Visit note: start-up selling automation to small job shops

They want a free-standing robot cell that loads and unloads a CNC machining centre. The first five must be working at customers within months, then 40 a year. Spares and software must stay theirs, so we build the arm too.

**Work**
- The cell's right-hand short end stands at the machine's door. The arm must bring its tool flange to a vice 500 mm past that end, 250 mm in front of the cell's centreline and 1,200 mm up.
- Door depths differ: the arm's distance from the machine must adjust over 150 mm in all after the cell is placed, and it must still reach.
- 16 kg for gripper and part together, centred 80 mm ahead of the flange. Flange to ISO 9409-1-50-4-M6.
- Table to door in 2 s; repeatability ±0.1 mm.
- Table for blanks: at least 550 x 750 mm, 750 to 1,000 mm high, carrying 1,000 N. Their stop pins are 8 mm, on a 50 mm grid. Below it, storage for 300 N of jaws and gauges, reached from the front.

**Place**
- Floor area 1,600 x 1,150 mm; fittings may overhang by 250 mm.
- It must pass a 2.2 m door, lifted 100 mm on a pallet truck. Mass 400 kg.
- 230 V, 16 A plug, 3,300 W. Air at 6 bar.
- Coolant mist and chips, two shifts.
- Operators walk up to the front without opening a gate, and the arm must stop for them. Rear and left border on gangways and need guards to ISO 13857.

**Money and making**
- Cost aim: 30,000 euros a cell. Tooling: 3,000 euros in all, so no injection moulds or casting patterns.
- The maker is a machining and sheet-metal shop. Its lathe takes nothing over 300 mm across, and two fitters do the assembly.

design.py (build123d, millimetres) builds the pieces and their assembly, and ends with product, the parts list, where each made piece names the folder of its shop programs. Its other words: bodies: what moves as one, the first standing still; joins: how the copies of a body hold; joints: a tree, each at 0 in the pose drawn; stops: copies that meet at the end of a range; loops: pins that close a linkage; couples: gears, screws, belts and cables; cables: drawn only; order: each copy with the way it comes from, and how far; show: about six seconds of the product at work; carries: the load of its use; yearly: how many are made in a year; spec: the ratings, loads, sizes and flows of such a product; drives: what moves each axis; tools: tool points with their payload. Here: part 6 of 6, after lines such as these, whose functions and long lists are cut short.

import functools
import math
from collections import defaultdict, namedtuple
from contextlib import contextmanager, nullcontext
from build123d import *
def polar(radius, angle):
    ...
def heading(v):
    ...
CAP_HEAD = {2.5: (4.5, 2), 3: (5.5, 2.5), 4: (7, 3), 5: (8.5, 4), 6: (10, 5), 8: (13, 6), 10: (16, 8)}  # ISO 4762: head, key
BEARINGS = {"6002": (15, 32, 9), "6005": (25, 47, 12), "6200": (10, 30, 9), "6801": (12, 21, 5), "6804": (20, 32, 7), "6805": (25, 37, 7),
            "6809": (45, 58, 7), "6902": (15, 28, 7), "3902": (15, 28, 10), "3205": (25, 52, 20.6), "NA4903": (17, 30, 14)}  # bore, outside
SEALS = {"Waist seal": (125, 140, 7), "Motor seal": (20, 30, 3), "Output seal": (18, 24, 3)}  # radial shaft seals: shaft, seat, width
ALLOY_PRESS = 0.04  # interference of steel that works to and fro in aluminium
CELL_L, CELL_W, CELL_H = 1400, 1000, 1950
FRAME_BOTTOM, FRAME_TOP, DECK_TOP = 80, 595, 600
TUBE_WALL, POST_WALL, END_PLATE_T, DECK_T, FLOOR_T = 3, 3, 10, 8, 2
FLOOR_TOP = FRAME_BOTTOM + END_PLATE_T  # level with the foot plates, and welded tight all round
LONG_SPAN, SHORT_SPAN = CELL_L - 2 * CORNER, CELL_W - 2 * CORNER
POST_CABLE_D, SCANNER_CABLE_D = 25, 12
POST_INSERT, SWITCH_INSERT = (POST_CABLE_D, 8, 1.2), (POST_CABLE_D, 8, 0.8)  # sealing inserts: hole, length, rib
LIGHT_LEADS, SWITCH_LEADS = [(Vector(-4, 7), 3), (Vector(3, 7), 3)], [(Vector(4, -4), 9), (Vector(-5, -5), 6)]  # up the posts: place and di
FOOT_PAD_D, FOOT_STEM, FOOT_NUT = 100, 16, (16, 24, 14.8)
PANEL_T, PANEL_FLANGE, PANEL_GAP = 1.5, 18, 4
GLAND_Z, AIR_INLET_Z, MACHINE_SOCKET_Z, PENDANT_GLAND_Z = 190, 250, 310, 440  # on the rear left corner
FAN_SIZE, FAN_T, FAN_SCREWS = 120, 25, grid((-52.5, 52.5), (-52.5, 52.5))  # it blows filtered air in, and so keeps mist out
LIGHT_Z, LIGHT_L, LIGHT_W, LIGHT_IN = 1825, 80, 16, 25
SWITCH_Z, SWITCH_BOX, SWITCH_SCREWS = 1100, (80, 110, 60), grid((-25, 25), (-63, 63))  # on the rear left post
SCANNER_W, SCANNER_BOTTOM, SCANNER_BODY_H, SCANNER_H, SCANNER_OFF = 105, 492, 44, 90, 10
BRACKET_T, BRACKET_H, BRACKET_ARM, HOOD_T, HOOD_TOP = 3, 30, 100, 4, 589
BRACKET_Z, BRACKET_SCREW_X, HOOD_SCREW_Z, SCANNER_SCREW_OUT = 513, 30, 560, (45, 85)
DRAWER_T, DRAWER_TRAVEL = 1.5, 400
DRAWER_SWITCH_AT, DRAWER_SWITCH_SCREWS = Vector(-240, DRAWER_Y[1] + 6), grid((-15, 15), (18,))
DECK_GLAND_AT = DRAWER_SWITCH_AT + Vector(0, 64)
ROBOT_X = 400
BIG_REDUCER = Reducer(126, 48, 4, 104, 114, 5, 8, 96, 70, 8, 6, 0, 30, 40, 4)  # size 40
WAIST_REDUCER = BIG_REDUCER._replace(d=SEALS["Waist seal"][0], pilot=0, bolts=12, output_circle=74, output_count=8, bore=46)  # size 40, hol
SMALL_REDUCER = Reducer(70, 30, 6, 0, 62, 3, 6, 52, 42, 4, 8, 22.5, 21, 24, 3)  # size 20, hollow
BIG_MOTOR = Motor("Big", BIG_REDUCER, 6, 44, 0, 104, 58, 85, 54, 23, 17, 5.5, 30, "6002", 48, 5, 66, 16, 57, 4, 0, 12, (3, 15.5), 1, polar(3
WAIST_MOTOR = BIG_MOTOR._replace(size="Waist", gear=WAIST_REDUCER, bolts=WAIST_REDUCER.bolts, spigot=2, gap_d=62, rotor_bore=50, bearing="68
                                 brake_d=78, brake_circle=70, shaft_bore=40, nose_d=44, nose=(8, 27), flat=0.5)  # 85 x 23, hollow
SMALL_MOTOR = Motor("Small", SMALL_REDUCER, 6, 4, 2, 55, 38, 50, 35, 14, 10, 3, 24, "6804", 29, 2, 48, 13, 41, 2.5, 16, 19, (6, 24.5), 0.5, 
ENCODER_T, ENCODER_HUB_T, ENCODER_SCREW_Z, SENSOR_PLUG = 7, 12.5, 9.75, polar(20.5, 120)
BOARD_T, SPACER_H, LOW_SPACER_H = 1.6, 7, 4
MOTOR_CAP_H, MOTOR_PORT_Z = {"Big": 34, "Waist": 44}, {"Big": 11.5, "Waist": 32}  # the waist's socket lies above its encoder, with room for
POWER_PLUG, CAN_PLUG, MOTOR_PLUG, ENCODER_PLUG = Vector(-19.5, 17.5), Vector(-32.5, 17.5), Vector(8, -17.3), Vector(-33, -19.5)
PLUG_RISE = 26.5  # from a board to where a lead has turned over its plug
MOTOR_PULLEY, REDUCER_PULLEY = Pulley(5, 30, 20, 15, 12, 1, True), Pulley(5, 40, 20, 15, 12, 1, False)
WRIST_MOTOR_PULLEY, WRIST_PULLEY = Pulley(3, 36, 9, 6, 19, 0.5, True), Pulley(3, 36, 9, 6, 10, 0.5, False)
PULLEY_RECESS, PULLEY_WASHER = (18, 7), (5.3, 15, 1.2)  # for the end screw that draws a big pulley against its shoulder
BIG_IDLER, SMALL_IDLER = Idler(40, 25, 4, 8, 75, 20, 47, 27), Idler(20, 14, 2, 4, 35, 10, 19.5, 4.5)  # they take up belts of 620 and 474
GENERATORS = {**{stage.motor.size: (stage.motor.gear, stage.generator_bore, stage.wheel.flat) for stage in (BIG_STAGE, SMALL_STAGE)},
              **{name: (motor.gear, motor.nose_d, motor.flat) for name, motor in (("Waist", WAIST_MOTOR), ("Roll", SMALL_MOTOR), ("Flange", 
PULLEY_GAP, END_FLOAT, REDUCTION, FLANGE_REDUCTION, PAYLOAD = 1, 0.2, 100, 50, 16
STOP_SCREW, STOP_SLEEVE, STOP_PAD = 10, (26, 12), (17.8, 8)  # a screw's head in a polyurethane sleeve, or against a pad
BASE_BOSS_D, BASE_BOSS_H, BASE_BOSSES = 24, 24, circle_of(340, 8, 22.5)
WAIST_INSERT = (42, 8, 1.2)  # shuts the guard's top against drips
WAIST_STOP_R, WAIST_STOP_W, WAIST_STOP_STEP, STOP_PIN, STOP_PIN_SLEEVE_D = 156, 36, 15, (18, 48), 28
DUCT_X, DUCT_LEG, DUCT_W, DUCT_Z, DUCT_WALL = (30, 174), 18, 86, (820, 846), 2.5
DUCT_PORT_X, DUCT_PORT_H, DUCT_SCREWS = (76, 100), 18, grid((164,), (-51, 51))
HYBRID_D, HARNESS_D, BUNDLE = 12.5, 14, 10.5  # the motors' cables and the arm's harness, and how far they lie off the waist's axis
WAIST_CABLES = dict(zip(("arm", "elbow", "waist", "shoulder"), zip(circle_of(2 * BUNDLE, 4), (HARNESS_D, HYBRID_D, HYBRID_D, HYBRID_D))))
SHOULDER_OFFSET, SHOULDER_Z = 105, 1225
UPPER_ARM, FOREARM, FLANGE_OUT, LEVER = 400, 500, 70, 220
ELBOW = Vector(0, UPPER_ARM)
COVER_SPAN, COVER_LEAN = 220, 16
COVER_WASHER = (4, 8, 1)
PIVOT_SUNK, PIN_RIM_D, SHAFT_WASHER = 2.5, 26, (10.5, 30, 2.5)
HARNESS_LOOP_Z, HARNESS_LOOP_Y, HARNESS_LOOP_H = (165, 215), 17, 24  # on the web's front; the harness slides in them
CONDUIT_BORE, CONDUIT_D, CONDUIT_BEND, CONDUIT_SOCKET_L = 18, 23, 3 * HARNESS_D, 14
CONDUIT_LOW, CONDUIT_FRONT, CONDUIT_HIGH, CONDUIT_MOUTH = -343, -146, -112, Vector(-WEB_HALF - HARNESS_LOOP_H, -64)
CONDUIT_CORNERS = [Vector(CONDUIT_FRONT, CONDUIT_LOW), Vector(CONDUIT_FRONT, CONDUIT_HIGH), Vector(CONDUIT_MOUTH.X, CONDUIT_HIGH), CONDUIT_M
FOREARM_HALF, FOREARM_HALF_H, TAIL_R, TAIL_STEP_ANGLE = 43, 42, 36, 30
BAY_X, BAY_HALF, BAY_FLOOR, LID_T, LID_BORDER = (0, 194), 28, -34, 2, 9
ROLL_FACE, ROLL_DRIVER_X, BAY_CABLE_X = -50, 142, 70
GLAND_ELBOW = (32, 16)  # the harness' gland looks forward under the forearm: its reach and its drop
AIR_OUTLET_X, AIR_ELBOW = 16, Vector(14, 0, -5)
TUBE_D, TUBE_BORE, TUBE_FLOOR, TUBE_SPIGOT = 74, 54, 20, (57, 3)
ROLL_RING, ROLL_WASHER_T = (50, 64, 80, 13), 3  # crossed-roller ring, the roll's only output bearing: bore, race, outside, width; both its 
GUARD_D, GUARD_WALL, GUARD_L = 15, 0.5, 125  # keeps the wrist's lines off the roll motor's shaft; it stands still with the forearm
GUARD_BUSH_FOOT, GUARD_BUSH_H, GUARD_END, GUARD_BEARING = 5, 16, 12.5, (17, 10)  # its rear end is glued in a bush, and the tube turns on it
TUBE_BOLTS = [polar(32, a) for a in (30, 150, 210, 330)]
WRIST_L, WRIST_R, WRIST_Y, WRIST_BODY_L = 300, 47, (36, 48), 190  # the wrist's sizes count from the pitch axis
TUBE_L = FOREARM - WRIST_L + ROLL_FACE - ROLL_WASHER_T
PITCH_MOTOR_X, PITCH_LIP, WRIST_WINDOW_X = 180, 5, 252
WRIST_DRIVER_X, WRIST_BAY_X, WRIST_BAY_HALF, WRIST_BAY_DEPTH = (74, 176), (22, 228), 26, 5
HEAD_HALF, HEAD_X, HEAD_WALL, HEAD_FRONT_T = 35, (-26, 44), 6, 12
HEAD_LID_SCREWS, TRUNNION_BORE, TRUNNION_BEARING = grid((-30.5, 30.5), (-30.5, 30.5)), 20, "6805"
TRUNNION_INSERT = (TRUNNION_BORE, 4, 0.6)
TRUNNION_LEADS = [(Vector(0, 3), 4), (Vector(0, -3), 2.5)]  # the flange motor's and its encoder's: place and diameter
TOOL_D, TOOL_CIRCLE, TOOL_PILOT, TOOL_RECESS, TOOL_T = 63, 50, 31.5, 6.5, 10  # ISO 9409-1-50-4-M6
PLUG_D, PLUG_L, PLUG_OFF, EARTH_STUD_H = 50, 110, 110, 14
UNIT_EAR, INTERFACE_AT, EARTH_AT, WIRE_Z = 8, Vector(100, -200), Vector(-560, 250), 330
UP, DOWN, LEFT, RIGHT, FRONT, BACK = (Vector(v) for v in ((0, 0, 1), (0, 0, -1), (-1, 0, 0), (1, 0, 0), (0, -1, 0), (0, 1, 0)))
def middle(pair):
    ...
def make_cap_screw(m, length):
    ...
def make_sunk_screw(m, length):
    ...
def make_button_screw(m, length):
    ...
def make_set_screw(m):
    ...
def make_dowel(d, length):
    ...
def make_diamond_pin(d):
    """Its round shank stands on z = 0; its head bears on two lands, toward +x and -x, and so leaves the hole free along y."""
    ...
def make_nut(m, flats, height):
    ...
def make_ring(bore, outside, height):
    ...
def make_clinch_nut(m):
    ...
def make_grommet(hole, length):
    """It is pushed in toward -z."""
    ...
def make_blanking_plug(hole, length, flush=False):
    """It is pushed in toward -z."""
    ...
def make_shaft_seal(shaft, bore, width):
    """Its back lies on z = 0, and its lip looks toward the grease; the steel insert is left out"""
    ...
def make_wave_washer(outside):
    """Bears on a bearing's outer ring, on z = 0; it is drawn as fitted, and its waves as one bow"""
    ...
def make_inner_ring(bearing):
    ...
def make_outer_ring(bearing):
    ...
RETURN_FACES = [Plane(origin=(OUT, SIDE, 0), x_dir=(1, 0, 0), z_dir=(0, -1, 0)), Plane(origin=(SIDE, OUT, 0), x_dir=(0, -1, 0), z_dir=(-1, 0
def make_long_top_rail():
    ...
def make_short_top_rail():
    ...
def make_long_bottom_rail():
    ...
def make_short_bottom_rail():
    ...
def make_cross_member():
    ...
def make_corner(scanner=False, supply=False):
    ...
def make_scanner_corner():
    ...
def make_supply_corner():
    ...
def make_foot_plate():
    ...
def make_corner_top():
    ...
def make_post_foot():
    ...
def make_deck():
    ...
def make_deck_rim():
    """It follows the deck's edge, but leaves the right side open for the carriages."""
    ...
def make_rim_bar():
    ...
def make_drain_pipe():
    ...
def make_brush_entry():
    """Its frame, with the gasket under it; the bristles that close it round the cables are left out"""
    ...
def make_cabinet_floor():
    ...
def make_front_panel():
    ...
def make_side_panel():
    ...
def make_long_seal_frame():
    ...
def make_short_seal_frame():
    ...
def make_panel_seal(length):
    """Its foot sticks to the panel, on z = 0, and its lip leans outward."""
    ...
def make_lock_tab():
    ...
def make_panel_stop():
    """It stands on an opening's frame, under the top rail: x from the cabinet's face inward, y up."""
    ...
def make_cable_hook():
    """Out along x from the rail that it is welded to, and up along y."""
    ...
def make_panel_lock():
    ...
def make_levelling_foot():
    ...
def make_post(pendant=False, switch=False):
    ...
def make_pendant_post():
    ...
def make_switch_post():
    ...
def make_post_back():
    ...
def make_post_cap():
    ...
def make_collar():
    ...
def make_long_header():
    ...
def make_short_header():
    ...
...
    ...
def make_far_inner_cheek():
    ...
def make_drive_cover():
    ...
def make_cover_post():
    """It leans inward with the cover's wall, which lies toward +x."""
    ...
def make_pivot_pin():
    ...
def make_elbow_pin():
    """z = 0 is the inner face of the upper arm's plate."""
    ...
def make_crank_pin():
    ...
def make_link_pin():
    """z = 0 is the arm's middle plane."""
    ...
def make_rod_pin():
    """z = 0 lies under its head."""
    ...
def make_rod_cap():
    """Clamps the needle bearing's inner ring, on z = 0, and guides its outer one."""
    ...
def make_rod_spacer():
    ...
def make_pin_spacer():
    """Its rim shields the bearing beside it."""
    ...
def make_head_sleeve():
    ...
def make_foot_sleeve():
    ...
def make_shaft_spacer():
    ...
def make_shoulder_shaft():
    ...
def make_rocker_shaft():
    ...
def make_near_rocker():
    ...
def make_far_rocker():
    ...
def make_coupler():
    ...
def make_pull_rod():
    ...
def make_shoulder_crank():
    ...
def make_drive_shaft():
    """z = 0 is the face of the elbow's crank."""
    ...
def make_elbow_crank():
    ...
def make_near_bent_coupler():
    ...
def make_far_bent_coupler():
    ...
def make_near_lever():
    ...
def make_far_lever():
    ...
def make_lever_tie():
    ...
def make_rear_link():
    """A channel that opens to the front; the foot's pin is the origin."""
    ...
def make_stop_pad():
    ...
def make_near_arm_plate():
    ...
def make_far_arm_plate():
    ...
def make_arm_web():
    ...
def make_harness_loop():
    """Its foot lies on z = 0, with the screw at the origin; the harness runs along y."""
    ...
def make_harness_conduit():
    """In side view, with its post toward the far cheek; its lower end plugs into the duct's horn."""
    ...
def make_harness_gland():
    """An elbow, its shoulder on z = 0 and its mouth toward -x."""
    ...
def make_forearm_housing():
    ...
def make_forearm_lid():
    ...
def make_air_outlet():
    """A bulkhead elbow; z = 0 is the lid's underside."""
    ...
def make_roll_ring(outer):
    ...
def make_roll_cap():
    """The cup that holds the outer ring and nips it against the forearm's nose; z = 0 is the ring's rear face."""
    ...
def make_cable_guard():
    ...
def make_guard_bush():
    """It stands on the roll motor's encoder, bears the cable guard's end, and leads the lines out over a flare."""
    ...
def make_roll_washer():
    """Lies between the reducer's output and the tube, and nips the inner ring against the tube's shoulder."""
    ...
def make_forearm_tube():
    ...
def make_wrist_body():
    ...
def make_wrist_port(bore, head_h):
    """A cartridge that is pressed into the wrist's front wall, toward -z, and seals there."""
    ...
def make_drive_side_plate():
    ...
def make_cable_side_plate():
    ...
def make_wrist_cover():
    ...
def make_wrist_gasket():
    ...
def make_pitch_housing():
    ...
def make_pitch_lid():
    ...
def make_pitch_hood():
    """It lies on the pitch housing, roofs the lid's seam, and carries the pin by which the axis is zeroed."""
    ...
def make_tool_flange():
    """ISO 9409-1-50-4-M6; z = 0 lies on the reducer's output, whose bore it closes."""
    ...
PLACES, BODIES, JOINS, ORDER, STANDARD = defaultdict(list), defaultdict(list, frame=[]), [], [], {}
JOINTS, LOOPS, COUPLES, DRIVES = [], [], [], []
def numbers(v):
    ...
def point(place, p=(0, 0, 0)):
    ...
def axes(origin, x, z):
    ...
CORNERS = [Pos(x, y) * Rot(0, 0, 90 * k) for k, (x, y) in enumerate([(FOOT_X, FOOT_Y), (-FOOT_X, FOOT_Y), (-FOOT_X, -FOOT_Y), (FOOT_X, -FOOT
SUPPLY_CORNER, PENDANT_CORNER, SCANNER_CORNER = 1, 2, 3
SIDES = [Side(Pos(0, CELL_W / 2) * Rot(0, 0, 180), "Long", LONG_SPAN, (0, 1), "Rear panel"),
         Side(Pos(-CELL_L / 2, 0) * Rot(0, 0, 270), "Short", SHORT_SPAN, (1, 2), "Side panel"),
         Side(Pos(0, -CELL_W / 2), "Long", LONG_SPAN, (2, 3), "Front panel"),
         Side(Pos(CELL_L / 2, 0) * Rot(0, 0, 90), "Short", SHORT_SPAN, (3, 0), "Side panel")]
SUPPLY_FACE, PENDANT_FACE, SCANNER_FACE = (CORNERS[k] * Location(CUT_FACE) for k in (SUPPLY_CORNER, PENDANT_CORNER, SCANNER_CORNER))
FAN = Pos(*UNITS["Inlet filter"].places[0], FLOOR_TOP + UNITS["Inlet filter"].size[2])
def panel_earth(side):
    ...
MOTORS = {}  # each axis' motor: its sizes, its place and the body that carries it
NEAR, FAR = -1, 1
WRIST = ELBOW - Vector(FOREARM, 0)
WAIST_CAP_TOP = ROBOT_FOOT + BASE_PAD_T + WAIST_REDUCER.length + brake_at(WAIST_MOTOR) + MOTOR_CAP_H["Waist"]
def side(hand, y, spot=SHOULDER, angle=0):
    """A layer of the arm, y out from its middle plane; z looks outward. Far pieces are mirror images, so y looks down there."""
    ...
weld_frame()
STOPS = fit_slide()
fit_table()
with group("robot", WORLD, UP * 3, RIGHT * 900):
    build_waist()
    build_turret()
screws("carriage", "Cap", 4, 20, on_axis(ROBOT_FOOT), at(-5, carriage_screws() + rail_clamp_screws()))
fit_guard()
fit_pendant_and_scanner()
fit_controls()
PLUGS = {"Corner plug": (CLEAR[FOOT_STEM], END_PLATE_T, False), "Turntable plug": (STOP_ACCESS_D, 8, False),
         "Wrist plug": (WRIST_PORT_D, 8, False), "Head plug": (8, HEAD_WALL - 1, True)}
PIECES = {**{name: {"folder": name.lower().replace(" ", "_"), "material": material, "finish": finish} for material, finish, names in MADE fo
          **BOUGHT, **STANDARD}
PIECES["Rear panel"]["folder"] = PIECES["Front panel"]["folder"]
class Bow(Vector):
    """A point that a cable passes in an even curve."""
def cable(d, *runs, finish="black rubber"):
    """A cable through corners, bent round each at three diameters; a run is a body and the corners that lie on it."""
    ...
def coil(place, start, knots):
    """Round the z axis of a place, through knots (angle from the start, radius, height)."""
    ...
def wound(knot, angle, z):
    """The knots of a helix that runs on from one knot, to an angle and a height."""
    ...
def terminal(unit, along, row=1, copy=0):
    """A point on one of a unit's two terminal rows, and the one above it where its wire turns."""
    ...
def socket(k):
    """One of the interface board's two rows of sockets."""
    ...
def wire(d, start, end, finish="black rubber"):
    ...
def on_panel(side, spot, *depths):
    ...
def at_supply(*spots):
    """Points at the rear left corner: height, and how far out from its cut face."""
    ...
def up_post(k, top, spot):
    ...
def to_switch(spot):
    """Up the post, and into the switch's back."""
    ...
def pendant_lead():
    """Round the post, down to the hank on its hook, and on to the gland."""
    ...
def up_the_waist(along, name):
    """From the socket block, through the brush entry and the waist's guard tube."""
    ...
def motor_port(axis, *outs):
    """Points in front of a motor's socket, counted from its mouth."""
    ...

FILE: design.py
def big_motor_cable(hand, axis, out):
    y, z, port_x, ends = BUNDLE * hand, middle(DUCT_Z) + 2, ROBOT_X + middle(DUCT_PORT_X), motor_port(axis, out, 0)
    return cable(HYBRID_D, *up_the_waist(hand, axis), ("turret", (ROBOT_X, y, z), (port_x, 2 * y, z), (port_x, ends[0].Y, z), *ends), finish="grey rubber")


def waist_motor_cable():
    """Back down in a hairpin that leans aside of the conduit, to the motor that it has passed through."""
    turn, mouth = motor_port("waist", 55, 0)
    top, aside = turn.Z + 6.2 * HYBRID_D, CONDUIT_D / 2 + HYBRID_D
    return cable(HYBRID_D, *up_the_waist(-0.3, "waist"),
                 ("turret", (ROBOT_X - BUNDLE, 0, WAIST_CAP_TOP + 6), (ROBOT_X - BUNDLE, -aside, top), (turn.X, -aside, top), turn, mouth))


def arm_harness():
    """Through horn and conduit, the web's loops and a bow under the elbow, into the forearm's gland."""
    spot = lambda x, z, aside=0: point(side(FAR, aside, Vector(x, z)))
    front, gland = CONDUIT_MOUTH.X, UPPER_ARM - FOREARM_HALF_H - GLAND_ELBOW[1]
    return cable(HARNESS_D, *up_the_waist(0.3, "arm"),
                 ("turret", spot(SHOULDER_OFFSET + BUNDLE, CONDUIT_LOW), *[spot(p.X, p.Y) for p in CONDUIT_CORNERS]),
                 ("upper arm", spot(front, HARNESS_LOOP_Z[0] - 6), spot(front, HARNESS_LOOP_Z[1]), Bow(spot(front - 9, HARNESS_LOOP_Z[1] + 26))),
                 ("forearm", Bow(spot(front - 25, gland - 37, 22)), Bow(spot(front + 3, gland - 1, 26)), spot(BAY_CABLE_X - GLAND_ELBOW[0], gland), spot(BAY_CABLE_X, gland)))


def in_forearm(*points):
    return [point(side(FAR, y, ELBOW + Vector(x, z))) for x, y, z in points]


def in_wrist(*points):
    return [point(side(FAR, y, WRIST + Vector(x, z))) for x, y, z in points]


def driver(axis, spot, rise=PLUG_RISE):
    """A plug on a driver board, and the point over it where its lead turns."""
    return [point(PLACES["Driver board"][("roll", "flange", "pitch").index(axis)], (spot.X, spot.Y, BOARD_T + z)) for z in (0, rise)]


def on_motor(axis, spot, *heights):
    return [point(MOTORS[axis][1], (spot.X, spot.Y, z)) for z in heights]


def sensor(axis, rise):
    return on_motor(axis, SENSOR_PLUG, ENCODER_TOP + rise, ENCODER_TOP)


def winding(axis, rise):
    """From the rear, along encoder and brake and through the end shield."""
    return on_motor(axis, SMALL_MOTOR.lead, ENCODER_TOP + rise, winding_top(SMALL_MOTOR))


def inner_leads(axis):
    """The brake's pair leaves the winding's lead; in a big motor's cap all cores come from the socket."""
    motor, _, body = MOTORS[axis]
    rim = motor.lead.normalized() * min(motor.brake_d / 2, motor.lead.length - motor.lead_d / 2)
    start = on_motor(axis, motor.lead, ENCODER_TOP if motor is SMALL_MOTOR else brake_at(motor) + MOTOR_PORT_Z[motor.size])
    ends = [(2, rim, brake_at(motor) + 6)] + [(2, rim, encoder_at(motor) + 1), (motor.lead_d, motor.lead, winding_top(motor))] * (motor is not SMALL_MOTOR)
    return [cable(d, (body, *start, *on_motor(axis, spot, z))) for d, spot, z in ends]


def from_gland(x, y, z):
    return in_forearm((BAY_CABLE_X + x, y, -FOREARM_HALF_H - GLAND_ELBOW[1]), (BAY_CABLE_X + x, y, z))


def through_roll(k, end, start=None, finish="black rubber"):
    """One of the six lines that lie in a ring in the cable guard, and side by side in a coil in the tube."""
    y, z, _ = polar(ROLL_FLARE[0][1], 60 * k)
    start = [*start, *in_forearm((BAY_CABLE_X + 20, y, z))] if start else from_gland(z, y, z)
    whole, length = 360 * ROLL_TURNS, TUBE_L - TUBE_FLOOR + 6
    closing = [(whole - angle, radius, length - height) for angle, radius, height in ROLL_FLARE[::-1]]
    knots = ROLL_FLARE + wound(ROLL_FLARE[-1], closing[0][0], closing[0][2]) + closing[1:]
    turns = coil(axes(in_forearm((ROLL_FACE - ROLL_WASHER_T - TUBE_FLOOR, 0, 0))[0], BACK, LEFT), -60 * k, knots)
    half = len(turns) // 2
    return cable(4, ("forearm", *start, *in_forearm((BAY_CABLE_X - 25, y, z), (ROLL_FACE, y, z)), *turns[:half]),
                 ("wrist", *turns[half:], *in_wrist((WRIST_L - 12, y, z)), *end(y, z)), finish=finish)


def through_pitch(lead, turns, top, plug, end):
    """From the flange's drive out of the trunnion, and up a coil under the wrist's cover, to its board."""
    (spot, d), mouth = lead, WRIST_Y[0] + BEARINGS[TRUNNION_BEARING][2]
    knots = PITCH_FLARE + wound(PITCH_FLARE[-1], 360 * turns, top - mouth)
    spiral, inside = coil(side(FAR, mouth, WRIST), heading(spot), knots), HEAD_HALF - 6
    half = len(spiral) // 2
    return cable(d, ("pitch housing", *end[::-1], *in_wrist((end[0].X - in_wrist((0, 0, 0))[0].X, inside, -spot.Y), (0, inside, -spot.Y), (0, mouth + 3, -spot.Y)), *spiral[:half]),
                 ("wrist", *spiral[half:], *driver("flange", plug, PLUG_RISE + top - UNDER_COVER)[::-1]))


def to_board(axis, spot):
    return lambda y, z: [*in_wrist((WRIST_WINDOW_X + 6, y, z), (WRIST_WINDOW_X + 6, UNDER_COVER, z)), *driver(axis, spot)[::-1]]


def to_port(k, *detour):
    port, front = TUBE_BOLTS[k], WRIST_L - WRIST_BODY_L
    return lambda y, z: in_wrist((WRIST_L - 25, y, z), *detour, (front + 40, port.X, port.Y), (front + 20, port.X, port.Y))


UNDER_COVER, PAST_PITCH_MOTOR = WRIST_Y[1] - WRIST_BAY_DEPTH + LOW_SPACER_H + BOARD_T + PLUG_RISE, 22
ENCODER_TOP, AIR_PORT_Z = encoder_at(SMALL_MOTOR) + ENCODER_T, FOREARM_HALF_H - LID_T + AIR_ELBOW.Z
# How a coil opens out of its axis: angle, radius and height.
ROLL_FLARE, ROLL_TURNS = [(0, 4.3, 0), (20, 8.5, 12), (60, 14.5, 23), (95, 18.5, 29), (135, 20.5, 32.5)], 3
PITCH_FLARE = [(5, 8, 12), (30, 13, 17.5), (70, 27, 18), (135, 27, 18)]
(MAINS_IN, _), (MAINS_OUT, _) = SWITCH_LEADS
CABLES = [
    cable(9, ("frame", *at_supply((PLUG_D / 2, PLUG_OFF), (PLUG_D / 2, 65), (GLAND_Z, 65), (GLAND_Z, -100)), *[point(CORNERS[SUPPLY_CORNER], MAINS_IN + p) for p in
              (Vector(-50, -50, WIRE_Z + 30), UP * (WIRE_Z + 160))], *to_switch(MAINS_IN))),
    cable(6, ("frame", *terminal("Circuit breaker", 0), *up_post(SUPPLY_CORNER, SWITCH_Z, MAINS_OUT)[1:2], *to_switch(MAINS_OUT))),
    wire(3, terminal("Circuit breaker", -1, -1), [EARTH_AT + UP * z for z in (FLOOR_TOP + EARTH_STUD_H, WIRE_Z)], "green rubber"),
    *[wire(3, on_panel(side, panel_earth(side), PANEL_T + EARTH_STUD_H, 60), terminal("Circuit breaker", -1), "green rubber") for side in SIDES],
    wire(6, terminal("Circuit breaker", 1, -1), terminal("Mains filter", -1)),
    wire(6, terminal("Mains filter", 0, -1), terminal("Drive supply", 0)),
    wire(5, terminal("Mains filter", 1), terminal("Logic supply", -1)),
    wire(8, terminal("Drive supply", 1, -1), terminal("Contactor", -1, -1), "red rubber"),

    wire(8, terminal("Contactor", -1), terminal("Contactor", -1, -1, 1), "red rubber"),
    wire(8, terminal("Contactor", -1, 1, 1), terminal("Precharge unit", -1), "red rubber"),
    wire(8, terminal("Drive supply", 0.8, -1), terminal("Precharge unit", -0.5)),
    wire(4, terminal("Drive supply", 0.6, -1), terminal("Logic supply", 0.6, -1)),
    wire(4, terminal("Drive supply", 0.4, -1), terminal("Circuit breaker", -0.5, -1), "green rubber"),
    *[wire(8, terminal("Precharge unit", k / 2, -1), terminal("Servo drive", 0, 1, k), "red rubber") for k in range(3)],
    wire(6, terminal("Servo drive", 1, 1, 2), terminal("Braking resistor", 0)),
    wire(8, terminal("Precharge unit", -1, -1), terminal("Arm terminal", -1), "red rubber"),
    wire(4, terminal("Control computer", 0.5), terminal("Arm terminal", 1), "green rubber"),
    wire(4, terminal("Servo drive", 0.5, 1, 2), terminal("Arm terminal", 0)),
    wire(3, terminal("Safety controller", 0.75), terminal("Arm terminal", 1, -1), "yellow rubber"),
    wire(3, terminal("Control computer", -1, -1), socket(0)),
    *[wire(4, socket(9) if k == 0 else terminal("Servo drive", 0.5, 1, k - 1), terminal("Servo drive", -0.5, 1, k)) for k in range(3)],
    wire(5, terminal("Logic supply", 1, -1), socket(1)),
    wire(5, socket(2), terminal("Control computer", 1)),
    wire(5, socket(3), terminal("Safety controller", 1)),
    *[wire(4, terminal("Safety controller", -k / 2), terminal("Contactor", 1, -1, k), "yellow rubber") for k in range(2)],
    wire(4, terminal("Safety controller", -0.5, -1), terminal("Precharge unit", 1), "yellow rubber"),
    wire(4, terminal("Control computer", 0.8), terminal("IO module", 1, -1)),
    wire(5, terminal("Control computer", 0.3), terminal("IO module", 0.5, -1), "green rubber"),
    wire(4, terminal("IO module", 1), terminal("Valve block", -1)),
    wire(3, terminal("IO module", 0.5), terminal("Air unit", -1)),
    wire(4, terminal("IO module", 0), terminal("Robot sockets", -1, -1)),
    *[wire(d, start, at_supply((MACHINE_SOCKET_Z, -14), (MACHINE_SOCKET_Z, -70)), finish)
      for d, start, finish in ((8, terminal("IO module", -1), "black rubber"), (4, terminal("Safety controller", 0.5, -1), "yellow rubber"))],
    *[wire(4, terminal("Safety controller", -1) if k == 0 else terminal("Servo drive", 1, -1, k - 1), terminal("Servo drive", -1, -1, k), "yellow rubber") for k in range(3)],
    *[wire(5, terminal("Control computer", -k / 2), terminal("Servo drive", -1, 1, k), "green rubber") for k in range(3)],
    wire(4, socket(4), terminal("Air unit", -1, -1)),
    wire(3, socket(5), [point(FAN, (-20, 0, z)) for z in (FAN_T, WIRE_Z - FAN.position.Z)]),
    wire(4, terminal("Safety controller", 0, -1), [point(SCANNER_FACE, (0, BRACKET_Z, z)) for z in (SCANNER_OFF, -65)] + [point(SCANNER_FACE, (0, WIRE_Z, -65))]),
    wire(4, terminal("Safety controller", -1, -1), [DRAWER_SWITCH_AT + Vector(0, 36, DECK_TOP + 60), *[DECK_GLAND_AT + UP * z for z in (DECK_TOP + 60, WIRE_Z)]]),
    pendant_lead(),
    *[wire(d, start, at_supply((PENDANT_GLAND_Z, -80), (PENDANT_GLAND_Z, -130)))
      for d, start in ((6, terminal("Control computer", 0, -1)), (4, terminal("Safety controller", 0.5)))],  # screen; stop button and enabling switch
    wire(4, terminal("Control computer", 1, -1), terminal("Safety controller", 1, -1), "yellow rubber"),
    *[cable(3, ("frame", *socket(6 + k), *up_post(k, LIGHT_Z + 20 * inward, spot),
                *[point(CORNERS[k] * Location(face), (inward * LIGHT_IN, LIGHT_Z + 20 * inward, z)) for z in (-30, -8)]))
      for k in range(3) for face, inward, (spot, _) in zip(RETURN_FACES, (-1, 1), LIGHT_LEADS[::-1])],
    wire(8, at_supply((AIR_INLET_Z, -14), (AIR_INLET_Z, -130), (WIRE_Z, -200)), terminal("Air unit", 0), "blue rubber"),
    wire(8, terminal("Air unit", 1, -1), terminal("Valve block", 1), "blue rubber"),
    *[wire(4, terminal("Valve block", k - 1, -1), terminal("Robot sockets", 0.6 + 0.2 * k, -1), "blue rubber") for k in range(3)],
    *[wire(HYBRID_D, terminal("Servo drive", 0, -1, k), terminal("Robot sockets", 0.3 * k - 0.4, -1)) for k in range(3)],
    wire(10, terminal("Arm terminal", 0, -1), terminal("Robot sockets", -0.7, -1)),
    waist_motor_cable(),
    big_motor_cable(NEAR, "shoulder", 120),
    big_motor_cable(FAR, "elbow", 45),
    *[lead for axis in MOTORS for lead in inner_leads(axis)],
    arm_harness(),
    cable(4, ("forearm", *from_gland(0, 0, AIR_PORT_Z), *in_forearm((AIR_OUTLET_X + AIR_ELBOW.X, 0, AIR_PORT_Z))), finish="blue rubber"),
    *[cable(4, ("forearm", *from_gland(3, y, 12), *driver("roll", spot, 37)[::-1])) for y, spot in ((-2, POWER_PLUG), (2, CAN_PLUG))],
    cable(4, ("forearm", *driver("roll", MOTOR_PLUG, 44), *winding("roll", 40))),
    cable(2.5, ("forearm", *driver("roll", ENCODER_PLUG, 35), *sensor("roll", 40))),
    through_roll(0, to_board("pitch", CAN_PLUG), driver("roll", CAN_PLUG, 30)),
    through_roll(1, to_board("pitch", POWER_PLUG)),
    through_roll(5, to_board("flange", POWER_PLUG)),
    through_roll(2, to_port(0), finish="blue rubber"),
    through_roll(4, to_port(3), finish="blue rubber"),
    through_roll(3, to_port(1, (235, -20, 34), (165, -27, 34))),
    cable(4, ("wrist", *driver("pitch", CAN_PLUG), *driver("flange", CAN_PLUG)[::-1])),
    *[cable(d, ("wrist", *driver("pitch", spot), *in_wrist((WRIST_WINDOW_X - 5, UNDER_COVER, z), (WRIST_WINDOW_X - 5, PAST_PITCH_MOTOR, z)), *end))
      for d, spot, z, end in ((4, MOTOR_PLUG, -7, winding("pitch", 14)), (2.5, ENCODER_PLUG, 7, sensor("pitch", 14)))],
    through_pitch(TRUNNION_LEADS[0], 2.5, UNDER_COVER, MOTOR_PLUG, winding("flange", 11)),
    through_pitch(TRUNNION_LEADS[1], 2, UNDER_COVER - 3.5, ENCODER_PLUG, sensor("flange", 7.5)),
]


def copies(piece, shape):
    return [place * shape for place in PLACES[piece]]


if __name__ == "__main__":
    assembly = Compound(children=[
        *copies("Long top rail", make_long_top_rail()),  # Long top rail
        *copies("Short top rail", make_short_top_rail()),  # Short top rail
        *copies("Long bottom rail", make_long_bottom_rail()),  # Long bottom rail
        *copies("Short bottom rail", make_short_bottom_rail()),  # Short bottom rail
        *copies("Cross member", make_cross_member()),  # Cross member
        *copies("Corner", make_corner()),  # Corner
        *copies("Scanner corner", make_scanner_corner()),  # Scanner corner
        *copies("Supply corner", make_supply_corner()),  # Supply corner
        *copies("Long seal frame", make_long_seal_frame()),  # Long seal frame
        *copies("Short seal frame", make_short_seal_frame()),  # Short seal frame
        *copies("Cable hook", make_cable_hook()),  # Cable hook
        *copies("Switch post", make_switch_post()),  # Switch post
        *copies("Foot plate", make_foot_plate()),  # Foot plate
        *copies("Corner top", make_corner_top()),  # Corner top
        *copies("Deck", make_deck()),  # Deck
        *copies("Deck rim", make_deck_rim()),  # Deck rim
        *copies("Rim bar", make_rim_bar()),  # Rim bar
        *copies("Drain pipe", make_drain_pipe()),  # Drain pipe
        *copies("Lock tab", make_lock_tab()),  # Lock tab
        *copies("Post foot", make_post_foot()),  # Post foot
        *copies("Post", make_post()),  # Post
        *copies("Pendant post", make_pendant_post()),  # Pendant post
        *copies("Post cap", make_post_cap()),  # Post cap
        *copies("Header lug", make_header_lug()),  # Header lug
        *copies("Pendant strip", make_pendant_strip()),  # Pendant strip
        *copies("Pendant gusset", make_pendant_gusset()),  # Pendant gusset
        *copies("Pendant cradle", make_pendant_cradle()),  # Pendant cradle
        *copies("Cradle cheek", make_cradle_cheek()),  # Cradle cheek
        *copies("Scanner bracket", make_scanner_bracket()),  # Scanner bracket
        *copies("Panel stop", make_panel_stop()),  # Panel stop
        *copies("Scanner hood", make_scanner_hood()),  # Scanner hood
        *copies("Roll cap", make_roll_cap()),  # Roll cap
        *copies("Cable guard", make_cable_guard()),  # Cable guard
        *copies("Waist guard", make_waist_guard()),  # Waist guard
        *copies("Cabinet floor", make_cabinet_floor()),  # Cabinet floor
        *copies("Post back", make_post_back()),  # Post back
        *copies("Short header", make_short_header()),  # Short header
        *copies("Long header", make_long_header()),  # Long header
        *copies("Front panel", make_front_panel()),  # Front panel
        *copies("Side panel", make_side_panel()),  # Side panel
        *copies("Rear panel", make_front_panel()),  # Rear panel
        *copies("Drawer tray", make_drawer_tray()),  # Drawer tray
        *copies("Drawer back", make_drawer_back()),  # Drawer back
        *copies("Drawer front", make_drawer_front()),  # Drawer front
        *copies("Long pane", make_long_pane()),  # Long pane
        *copies("Short pane", make_short_pane()),  # Short pane
        *copies("Grid plate", make_grid_plate()),  # Grid plate
        *copies("Right wall", make_right_wall()),  # Right wall
        *copies("Middle wall", make_middle_wall()),  # Middle wall
        *copies("Left wall", make_left_wall()),  # Left wall
        *copies("Runner packer", make_runner_packer()),  # Runner packer
        *copies("Robot plate", make_robot_plate()),  # Robot plate
        *copies("Collar", make_collar()),  # Collar
        *copies("Near arm plate", make_near_arm_plate()),  # Near arm plate
        *copies("Far arm plate", make_far_arm_plate()),  # Far arm plate
        *copies("Arm web", make_arm_web()),  # Arm web
        *copies("Base", make_base()),  # Base
        *copies("Turntable", make_turntable()),  # Turntable
        *copies("Hub", make_hub()),  # Hub
        *copies("Near cheek", make_near_cheek()),  # Near cheek
        *copies("Far cheek", make_far_cheek()),  # Far cheek
        *copies("Near inner cheek", make_near_inner_cheek()),  # Near inner cheek
        *copies("Far inner cheek", make_far_inner_cheek()),  # Far inner cheek
        *copies("Near rocker", make_near_rocker()),  # Near rocker
        *copies("Far rocker", make_far_rocker()),  # Far rocker
        *copies("Coupler", make_coupler()),  # Coupler
        *copies("Pull rod", make_pull_rod()),  # Pull rod
        *copies("Shoulder crank", make_shoulder_crank()),  # Shoulder crank
        *copies("Elbow crank", make_elbow_crank()),  # Elbow crank
        *copies("Near bent coupler", make_near_bent_coupler()),  # Near bent coupler
        *copies("Far bent coupler", make_far_bent_coupler()),  # Far bent coupler
        *copies("Near lever", make_near_lever()),  # Near lever
        *copies("Far lever", make_far_lever()),  # Far lever
        *copies("Lever tie", make_lever_tie()),  # Lever tie
        *copies("Rear link", make_rear_link()),  # Rear link
        *copies("Forearm housing", make_forearm_housing()),  # Forearm housing
        *copies("Forearm lid", make_forearm_lid()),  # Forearm lid
        *copies("Forearm tube", make_forearm_tube()),  # Forearm tube
        *copies("Wrist body", make_wrist_body()),  # Wrist body
        *copies("Drive side plate", make_drive_side_plate()),  # Drive side plate
        *copies("Cable side plate", make_cable_side_plate()),  # Cable side plate
        *copies("Pitch housing", make_pitch_housing()),  # Pitch housing
        *copies("Pitch lid", make_pitch_lid()),  # Pitch lid
        *copies("Pitch hood", make_pitch_hood()),  # Pitch hood
        *copies("Big motor housing", make_big_motor_housing()),  # Big motor housing
        *copies("Waist motor housing", make_waist_motor_housing()),  # Waist motor housing
        *copies("Small motor housing", make_small_motor_housing()),  # Small motor housing
        *copies("Big end shield", make_big_end_shield()),  # Big end shield
        *copies("Waist end shield", make_waist_end_shield()),  # Waist end shield
        *copies("Small end shield", make_small_end_shield()),  # Small end shield
        *copies("Big input cover", make_big_input_cover()),  # Big input cover
        *copies("Small input cover", make_small_input_cover()),  # Small input cover
        *copies("Cover post", make_cover_post()),  # Cover post
        *copies("Big idler post", make_big_idler_post()),  # Big idler post
        *copies("Small idler post", make_small_idler_post()),  # Small idler post
        *copies("Big motor shaft", make_big_motor_shaft()),  # Big motor shaft
        *copies("Small motor shaft", make_small_motor_shaft()),  # Small motor shaft
        *copies("Big input shaft", make_big_input_shaft()),  # Big input shaft
        *copies("Small input shaft", make_small_input_shaft()),  # Small input shaft
        *copies("Pivot pin", make_pivot_pin()),  # Pivot pin
        *copies("Elbow pin", make_elbow_pin()),  # Elbow pin
        *copies("Crank pin", make_crank_pin()),  # Crank pin
        *copies("Link pin", make_link_pin()),  # Link pin
        *copies("Pin spacer", make_pin_spacer()),  # Pin spacer
        *copies("Head sleeve", make_head_sleeve()),  # Head sleeve
        *copies("Foot sleeve", make_foot_sleeve()),  # Foot sleeve
        *copies("Shaft spacer", make_shaft_spacer()),  # Shaft spacer
        *copies("Shoulder shaft", make_shoulder_shaft()),  # Shoulder shaft
        *copies("Rocker shaft", make_rocker_shaft()),  # Rocker shaft
        *copies("Drive shaft", make_drive_shaft()),  # Drive shaft
        *copies("Tool flange", make_tool_flange()),  # Tool flange
        *copies("Waist motor shaft", make_waist_motor_shaft()),  # Waist motor shaft
        *copies("Rod pin", make_rod_pin()),  # Rod pin
        *copies("Rod spacer", make_rod_spacer()),  # Rod spacer
        *copies("Rod cap", make_rod_cap()),  # Rod cap
        *copies("Roll washer", make_roll_washer()),  # Roll washer
        *copies("Stop lug", make_stop_lug()),  # Stop lug
        *copies("Wrist gasket", make_wrist_gasket()),  # Wrist gasket
        *copies("Drive cover", make_drive_cover()),  # Drive cover
        *copies("Wrist cover", make_wrist_cover()),  # Wrist cover
        *copies("Cable duct", make_cable_duct()),  # Cable duct
        *copies("Motor cap", make_motor_cap()),  # Motor cap
        *copies("Waist motor cap", make_waist_motor_cap()),  # Waist motor cap
        *copies("Guard bush", make_guard_bush()),  # Guard bush
        *copies("Driver board", make_driver_board()),  # Driver board
        *copies("Interface board", make_interface_board()),  # Interface board
        *copies("Big reducer", make_reducer_housing(BIG_REDUCER)),  # Big reducer
        *copies("Big reducer output", make_reducer_output(BIG_REDUCER)),  # Big reducer output
        *copies("Big wave generator", make_wave_generator(*GENERATORS["Big"])),  # Big wave generator
        *copies("Waist reducer", make_reducer_housing(WAIST_REDUCER)),  # Waist reducer
        *copies("Waist reducer output", make_reducer_output(WAIST_REDUCER)),  # Waist reducer output
        *copies("Waist wave generator", make_wave_generator(*GENERATORS["Waist"])),  # Waist wave generator
        *copies("Small reducer", make_reducer_housing(SMALL_REDUCER)),  # Small reducer
        *copies("Small reducer output", make_reducer_output(SMALL_REDUCER)),  # Small reducer output
        *copies("Small wave generator", make_wave_generator(*GENERATORS["Small"])),  # Small wave generator
        *copies("Roll reducer", make_reducer_housing(SMALL_REDUCER)),  # Roll reducer
        *copies("Roll reducer output", make_reducer_output(SMALL_REDUCER, hollow=True)),  # Roll reducer output
        *copies("Roll wave generator", make_wave_generator(*GENERATORS["Roll"])),  # Roll wave generator
        *copies("Flange reducer", make_reducer_housing(SMALL_REDUCER)),  # Flange reducer
        *copies("Flange reducer output", make_reducer_output(SMALL_REDUCER, hollow=True)),  # Flange reducer output
        *copies("Flange wave generator", make_wave_generator(*GENERATORS["Flange"])),  # Flange wave generator
        *copies("Big stator", make_stator(BIG_MOTOR)),  # Big stator
        *copies("Big rotor", make_rotor(BIG_MOTOR)),  # Big rotor
        *copies("Big brake", make_brake_body(BIG_MOTOR)),  # Big brake
        *copies("Big brake disc", make_brake_disc(BIG_MOTOR)),  # Big brake disc
        *copies("Big encoder", make_encoder(BIG_MOTOR)),  # Big encoder
        *copies("Big encoder hub", make_encoder_hub(BIG_MOTOR)),  # Big encoder hub
        *copies("Waist stator", make_stator(WAIST_MOTOR)),  # Waist stator
        *copies("Waist rotor", make_rotor(WAIST_MOTOR)),  # Waist rotor
        *copies("Waist brake", make_brake_body(WAIST_MOTOR)),  # Waist brake
        *copies("Waist brake disc", make_brake_disc(WAIST_MOTOR)),  # Waist brake disc
        *copies("Waist encoder", make_encoder(WAIST_MOTOR)),  # Waist encoder
        *copies("Waist encoder hub", make_encoder_hub(WAIST_MOTOR)),  # Waist encoder hub
        *copies("Small stator", make_stator(SMALL_MOTOR)),  # Small stator
        *copies("Small rotor", make_rotor(SMALL_MOTOR)),  # Small rotor
        *copies("Small brake", make_brake_body(SMALL_MOTOR)),  # Small brake
        *copies("Small brake disc", make_brake_disc(SMALL_MOTOR)),  # Small brake disc
        *copies("Small encoder", make_encoder(SMALL_MOTOR)),  # Small encoder
        *copies("Small encoder hub", make_encoder_hub(SMALL_MOTOR)),  # Small encoder hub
        *copies("Inner ring 6002", make_inner_ring("6002")),  # Inner ring 6002
        *copies("Outer ring 6002", make_outer_ring("6002")),  # Outer ring 6002
        *copies("Inner ring 6005", make_inner_ring("6005")),  # Inner ring 6005
        *copies("Outer ring 6005", make_outer_ring("6005")),  # Outer ring 6005
        *copies("Inner ring 6200", make_inner_ring("6200")),  # Inner ring 6200
        *copies("Outer ring 6200", make_outer_ring("6200")),  # Outer ring 6200
        *copies("Inner ring 6801", make_inner_ring("6801")),  # Inner ring 6801
        *copies("Outer ring 6801", make_outer_ring("6801")),  # Outer ring 6801
        *copies("Inner ring 6804", make_inner_ring("6804")),  # Inner ring 6804
        *copies("Outer ring 6804", make_outer_ring("6804")),  # Outer ring 6804
        *copies("Inner ring 6805", make_inner_ring("6805")),  # Inner ring 6805
        *copies("Outer ring 6805", make_outer_ring("6805")),  # Outer ring 6805
        *copies("Inner ring 6902", make_inner_ring("6902")),  # Inner ring 6902
        *copies("Outer ring 6902", make_outer_ring("6902")),  # Outer ring 6902
        *copies("Inner ring 3902", make_inner_ring("3902")),  # Inner ring 3902
        *copies("Outer ring 3902", make_outer_ring("3902")),  # Outer ring 3902
        *copies("Inner ring 6809", make_inner_ring("6809")),  # Inner ring 6809
        *copies("Outer ring 6809", make_outer_ring("6809")),  # Outer ring 6809
        *copies("Inner ring NA4903", make_inner_ring("NA4903")),  # Inner ring NA4903
        *copies("Outer ring NA4903", make_outer_ring("NA4903")),  # Outer ring NA4903
        *copies("Roll ring inner", make_roll_ring(outer=False)),  # Roll ring inner
        *copies("Roll ring outer", make_roll_ring(outer=True)),  # Roll ring outer
        *copies("Wave washer 32", make_wave_washer(32)),  # Wave washer 32
        *copies("Wave washer 58", make_wave_washer(58)),  # Wave washer 58
        *copies("Big idler hub", make_idler_hub(BIG_IDLER, MOTOR_PULLEY)),  # Big idler hub
        *copies("Big idler roller", make_idler_roller(BIG_IDLER, MOTOR_PULLEY)),  # Big idler roller
        *copies("Small idler hub", make_idler_hub(SMALL_IDLER, WRIST_PULLEY)),  # Small idler hub
        *copies("Small idler roller", make_idler_roller(SMALL_IDLER, WRIST_PULLEY)),  # Small idler roller
        *copies("Motor pulley", make_pulley(MOTOR_PULLEY)),  # Motor pulley
        *copies("Reducer pulley", make_pulley(REDUCER_PULLEY)),  # Reducer pulley
        *copies("Wrist motor pulley", make_pulley(WRIST_MOTOR_PULLEY)),  # Wrist motor pulley
        *copies("Wrist pulley", make_pulley(WRIST_PULLEY)),  # Wrist pulley
        *copies("Pulley washer", make_ring(*PULLEY_WASHER)),  # Pulley washer
        *copies("Hardened dowel", make_dowel(10, 26)),  # Hardened dowel
        *copies("Stop sleeve", make_ring(CAP_HEAD[STOP_SCREW][0] - 0.2, *STOP_SLEEVE)),  # Stop sleeve
        *copies("Stop pad", make_stop_pad()),  # Stop pad
        *copies("Motor socket", make_motor_socket()),  # Motor socket
        *copies("Harness loop", make_harness_loop()),  # Harness loop
        *copies("Harness gland", make_harness_gland()),  # Harness gland
        *copies("Harness conduit", make_harness_conduit()),  # Harness conduit
        *copies("Stop pin", make_stop_pin()),  # Stop pin
        *copies("Stop pin sleeve", make_ring(STOP_PIN[0] - 0.2, STOP_PIN_SLEEVE_D, STOP_PIN[1] - BASE_BOSS_H)),  # Stop pin sleeve
        *copies("Waist seal", make_shaft_seal(*SEALS["Waist seal"])),  # Waist seal
        *copies("Motor seal", make_shaft_seal(*SEALS["Motor seal"])),  # Motor seal
        *copies("Output seal", make_shaft_seal(*SEALS["Output seal"])),  # Output seal
        *copies("Type plate", make_type_plate()),  # Type plate
        *copies("Guard bearing", make_ring(GUARD_D + 0.1, GUARD_BEARING[0] + ALLOY_PRESS, GUARD_BEARING[1])),  # Guard bearing
        *copies("Waist insert", make_sealing_insert(*WAIST_INSERT, WAIST_CABLES.values())),  # Waist insert
        *copies("Inner ring 3205", make_inner_ring("3205")),  # Inner ring 3205
        *copies("Outer ring 3205", make_outer_ring("3205")),  # Outer ring 3205
        *copies("Gripper port", make_wrist_port(4.1, 6)),  # Gripper port
        *copies("Tool socket", make_wrist_port(5, 9)),  # Tool socket
        *copies("Machine socket", make_bulkhead(20, 27, 20, 13)),  # Machine socket
        *copies("Brush entry", make_brush_entry()),  # Brush entry
        *copies("Corner plug", make_blanking_plug(*PLUGS["Corner plug"])),  # Corner plug
        *copies("Window plug", make_window_plug()),  # Window plug
        *copies("Turntable plug", make_blanking_plug(*PLUGS["Turntable plug"])),  # Turntable plug
        *copies("Wrist plug", make_blanking_plug(*PLUGS["Wrist plug"])),  # Wrist plug
        *copies("Head plug", make_blanking_plug(*PLUGS["Head plug"])),  # Head plug
        *copies("Drive belt", make_belt(MOTOR_PULLEY, REDUCER_PULLEY, COVER_SPAN, BIG_IDLER)),  # Drive belt
        *copies("Wrist belt", make_belt(WRIST_MOTOR_PULLEY, WRIST_PULLEY, PITCH_MOTOR_X, SMALL_IDLER)),  # Wrist belt
        *copies("Slewing ring inner", make_slew_inner()),  # Slewing ring inner
        *copies("Slewing ring outer", make_slew_outer()),  # Slewing ring outer
        *copies("Guide rail", make_guide_rail()),  # Guide rail
        *copies("Carriage", make_carriage()),  # Carriage
        *copies("Rail clamp", make_rail_clamp()),  # Rail clamp
        *copies("Runner channel", make_runner_channel()),  # Runner channel
        *copies("Runner bar", make_runner_bar()),  # Runner bar
        *copies("Handle", make_handle()),  # Handle
        *copies("Drawer switch", make_drawer_switch()),  # Drawer switch
        *copies("Levelling foot", make_levelling_foot()),  # Levelling foot
        *copies("Nut M16", make_nut(*FOOT_NUT)),  # Nut M16
        *copies("Washer M10", make_ring(*SHAFT_WASHER)),  # Washer M10
        *copies("Lock nut M16", make_nut(16, 22, 4)),  # Lock nut M16
        *copies("Lock nut M20", make_nut(20, 24, 4)),  # Lock nut M20
        *copies("Board spacer M3", make_ring(3.2, 6, SPACER_H)),  # Board spacer M3
        *copies("Low spacer M3", make_ring(3.2, 6, LOW_SPACER_H)),  # Low spacer M3
        *copies("Clamp body", make_clamp_body()),  # Clamp body
        *copies("Clamp cap", make_clamp_cap()),  # Clamp cap
        *copies("Clamp liner", make_clamp_liner()),  # Clamp liner
        *copies("Panel lock", make_panel_lock()),  # Panel lock
        *copies("Main switch", make_main_switch()),  # Main switch

        *copies("Cable gland", make_bulkhead(16, 22, 24, 10)),  # Cable gland
        *copies("Scanner grommet", make_grommet(SCANNER_CABLE_D, BRACKET_T + POST_WALL + 1)),  # Scanner grommet
        *copies("Post insert", make_sealing_insert(*POST_INSERT, LIGHT_LEADS)),  # Post insert
        *copies("Switch post insert", make_sealing_insert(*SWITCH_INSERT, LIGHT_LEADS + SWITCH_LEADS)),  # Switch post insert
        *copies("Long panel seal", make_panel_seal(LONG_SPAN)),  # Long panel seal
        *copies("Short panel seal", make_panel_seal(SHORT_SPAN)),  # Short panel seal
        *copies("Trunnion insert", make_sealing_insert(*TRUNNION_INSERT, TRUNNION_LEADS)),  # Trunnion insert
        *copies("Cover washer", make_ring(*COVER_WASHER)),  # Cover washer
        *copies("Earth stud", make_earth_stud()),  # Earth stud
        *copies("Mains plug", make_mains_plug()),  # Mains plug
        *copies("Air inlet", make_bulkhead(16, 20, 16, 8)),  # Air inlet
        *copies("Air outlet", make_air_outlet()),  # Air outlet
        *copies("Lock nut M8", make_nut(8, 11, 3)),  # Lock nut M8
        *copies("Fan", make_fan()),  # Fan
        *copies("Status light", make_status_light()),  # Status light
        *copies("Pendant", make_pendant()),  # Pendant
        *copies("Stop button", make_stop_button()),  # Stop button
        *copies("Safety scanner", make_scanner()),  # Safety scanner
        *copies("Circuit breaker", make_unit("Circuit breaker")),  # Circuit breaker
        *copies("Mains filter", make_unit("Mains filter")),  # Mains filter
        *copies("Drive supply", make_unit("Drive supply")),  # Drive supply
        *copies("Logic supply", make_unit("Logic supply")),  # Logic supply
        *copies("Contactor", make_unit("Contactor")),  # Contactor
        *copies("Precharge unit", make_unit("Precharge unit")),  # Precharge unit
        *copies("Arm terminal", make_unit("Arm terminal")),  # Arm terminal
        *copies("Robot sockets", make_unit("Robot sockets")),  # Robot sockets
        *copies("Servo drive", make_unit("Servo drive")),  # Servo drive
        *copies("Braking resistor", make_unit("Braking resistor")),  # Braking resistor
        *copies("Control computer", make_unit("Control computer")),  # Control computer
        *copies("Safety controller", make_unit("Safety controller")),  # Safety controller
        *copies("IO module", make_unit("IO module")),  # IO module
        *copies("Valve block", make_unit("Valve block")),  # Valve block
        *copies("Inlet filter", make_filter("Inlet filter", hood=20)),  # Inlet filter
        *copies("Outlet filter", make_filter("Outlet filter")),  # Outlet filter
        *copies("Air unit", make_unit("Air unit")),  # Air unit
        *copies("Button screw M3x8", make_button_screw(3, 8)),  # Button screw M3x8
        *copies("Button screw M4x8", make_button_screw(4, 8)),  # Button screw M4x8
        *copies("Button screw M4x12", make_button_screw(4, 12)),  # Button screw M4x12
        *copies("Button screw M4x35", make_button_screw(4, 35)),  # Button screw M4x35
        *copies("Button screw M5x8", make_button_screw(5, 8)),  # Button screw M5x8
        *copies("Button screw M5x10", make_button_screw(5, 10)),  # Button screw M5x10
        *copies("Button screw M5x12", make_button_screw(5, 12)),  # Button screw M5x12
        *copies("Button screw M5x25", make_button_screw(5, 25)),  # Button screw M5x25
        *copies("Button screw M6x12", make_button_screw(6, 12)),  # Button screw M6x12
        *copies("Cap screw M2.5x30", make_cap_screw(2.5, 30)),  # Cap screw M2.5x30
        *copies("Cap screw M2.5x35", make_cap_screw(2.5, 35)),  # Cap screw M2.5x35
        *copies("Cap screw M3x5", make_cap_screw(3, 5)),  # Cap screw M3x5
        *copies("Cap screw M3x10", make_cap_screw(3, 10)),  # Cap screw M3x10
        *copies("Cap screw M3x12", make_cap_screw(3, 12)),  # Cap screw M3x12
        *copies("Cap screw M3x16", make_cap_screw(3, 16)),  # Cap screw M3x16
        *copies("Cap screw M3x25", make_cap_screw(3, 25)),  # Cap screw M3x25
        *copies("Cap screw M3x30", make_cap_screw(3, 30)),  # Cap screw M3x30
        *copies("Cap screw M3x35", make_cap_screw(3, 35)),  # Cap screw M3x35
        *copies("Cap screw M4x6", make_cap_screw(4, 6)),  # Cap screw M4x6
        *copies("Cap screw M4x10", make_cap_screw(4, 10)),  # Cap screw M4x10
        *copies("Cap screw M4x12", make_cap_screw(4, 12)),  # Cap screw M4x12
        *copies("Cap screw M4x14", make_cap_screw(4, 14)),  # Cap screw M4x14
        *copies("Cap screw M4x16", make_cap_screw(4, 16)),  # Cap screw M4x16
        *copies("Cap screw M4x20", make_cap_screw(4, 20)),  # Cap screw M4x20
        *copies("Cap screw M4x30", make_cap_screw(4, 30)),  # Cap screw M4x30
        *copies("Cap screw M4x35", make_cap_screw(4, 35)),  # Cap screw M4x35
        *copies("Cap screw M5x8", make_cap_screw(5, 8)),  # Cap screw M5x8
        *copies("Cap screw M5x12", make_cap_screw(5, 12)),  # Cap screw M5x12
        *copies("Cap screw M5x16", make_cap_screw(5, 16)),  # Cap screw M5x16
        *copies("Cap screw M5x20", make_cap_screw(5, 20)),  # Cap screw M5x20
        *copies("Cap screw M5x60", make_cap_screw(5, 60)),  # Cap screw M5x60
        *copies("Cap screw M5x100", make_cap_screw(5, 100)),  # Cap screw M5x100
        *copies("Cap screw M6x25", make_cap_screw(6, 25)),  # Cap screw M6x25
        *copies("Cap screw M6x30", make_cap_screw(6, 30)),  # Cap screw M6x30
        *copies("Cap screw M6x35", make_cap_screw(6, 35)),  # Cap screw M6x35
        *copies("Cap screw M8x10", make_cap_screw(8, 10)),  # Cap screw M8x10
        *copies("Cap screw M8x25", make_cap_screw(8, 25)),  # Cap screw M8x25
        *copies("Cap screw M8x30", make_cap_screw(8, 30)),  # Cap screw M8x30
        *copies("Cap screw M8x35", make_cap_screw(8, 35)),  # Cap screw M8x35
        *copies("Cap screw M8x75", make_cap_screw(8, 75)),  # Cap screw M8x75
        *copies("Cap screw M10x16", make_cap_screw(10, 16)),  # Cap screw M10x16
        *copies("Cap screw M10x20", make_cap_screw(10, 20)),  # Cap screw M10x20
        *copies("Cap screw M10x30", make_cap_screw(10, 30)),  # Cap screw M10x30
        *copies("Clinch nut M3", make_clinch_nut(3)),  # Clinch nut M3
        *copies("Clinch nut M4", make_clinch_nut(4)),  # Clinch nut M4
        *copies("Clinch nut M5", make_clinch_nut(5)),  # Clinch nut M5
        *copies("Diamond pin 5", make_diamond_pin(5)),  # Diamond pin 5
        *copies("Diamond pin 8", make_diamond_pin(8)),  # Diamond pin 8
        *copies("Dowel 6x12", make_dowel(6, 12)),  # Dowel 6x12
        *copies("Dowel 8x14", make_dowel(8, 14)),  # Dowel 8x14
        *copies("Dowel 8x20", make_dowel(8, 20)),  # Dowel 8x20
        *copies("Dowel 10x28", make_dowel(10, 28)),  # Dowel 10x28
        *copies("Set screw M3x5", make_set_screw(3)),  # Set screw M3x5
        *copies("Set screw M4x6", make_set_screw(4)),  # Set screw M4x6
        *copies("Sunk screw M3x8", make_sunk_screw(3, 8)),  # Sunk screw M3x8
        *copies("Sunk screw M5x16", make_sunk_screw(5, 16)),  # Sunk screw M5x16
        *copies("Sunk screw M5x20", make_sunk_screw(5, 20)),  # Sunk screw M5x20
        *copies("Sunk screw M5x30", make_sunk_screw(5, 30)),  # Sunk screw M5x30
        *copies("Sunk screw M6x16", make_sunk_screw(6, 16)),  # Sunk screw M6x16
        *copies("Sunk screw M6x20", make_sunk_screw(6, 20)),  # Sunk screw M6x20
        *copies("Sunk screw M6x25", make_sunk_screw(6, 25)),  # Sunk screw M6x25
        *copies("Sunk screw M8x16", make_sunk_screw(8, 16)),  # Sunk screw M8x16
        *copies("Sunk screw M8x20", make_sunk_screw(8, 20)),  # Sunk screw M8x20
        *copies("Sunk screw M8x25", make_sunk_screw(8, 25)),  # Sunk screw M8x25
        *copies("Sunk screw M8x35", make_sunk_screw(8, 35)),  # Sunk screw M8x35
    ])

product = {
    "name": "WEMAG machine-tending cell with six-axis linkage robot",
    "yearly": 40,
    "pieces": PIECES,
    "bodies": dict(BODIES),
    "joins": JOINS,
    "joints": JOINTS,
    "stops": STOPS + [{"joint": "drawer", "at": end, "between": ["Runner bar-1", "Runner channel-1"]} for end in (0, DRAWER_TRAVEL)],
    "loops": LOOPS,
    "couples": COUPLES,
    "drives": DRIVES,
    "tools": [{"on": "Tool flange-1", "at": numbers(side(NEAR, 0, WRIST - Vector(FLANGE_OUT, 0)).position), "payload_kg": PAYLOAD}],
    "cables": CABLES,
    "order": ORDER,
    "show": [
        {"move": {"shoulder": 12, "elbow": 30, "pitch": 48}, "seconds": 1.2},
        {"move": {"shoulder": 0, "elbow": 10, "flange": 90}, "seconds": 0.8},
        {"move": {"waist": 165, "roll": 90, "pitch": 0}, "seconds": 1.5},
        {"move": {"shoulder": 55, "elbow": -45, "roll": 0, "flange": -90}, "seconds": 1.2},
        {"move": {"shoulder": 0, "elbow": 0, "drawer": DRAWER_TRAVEL}, "seconds": 1},
        {"move": {"waist": 0, "flange": 0, "drawer": 0}, "seconds": 1.3},
    ],
    "carries": [{"on": ["Grid plate-1"], "newtons": 1000}, {"on": ["Drawer tray-1"], "newtons": 300}],
    "spec": {"size": [None, None, CELL_H], "grams": 400000, "volts": 230, "watts": 3300, "mates": [["Tool flange-1", f"PCD {TOOL_CIRCLE}"]]},
}
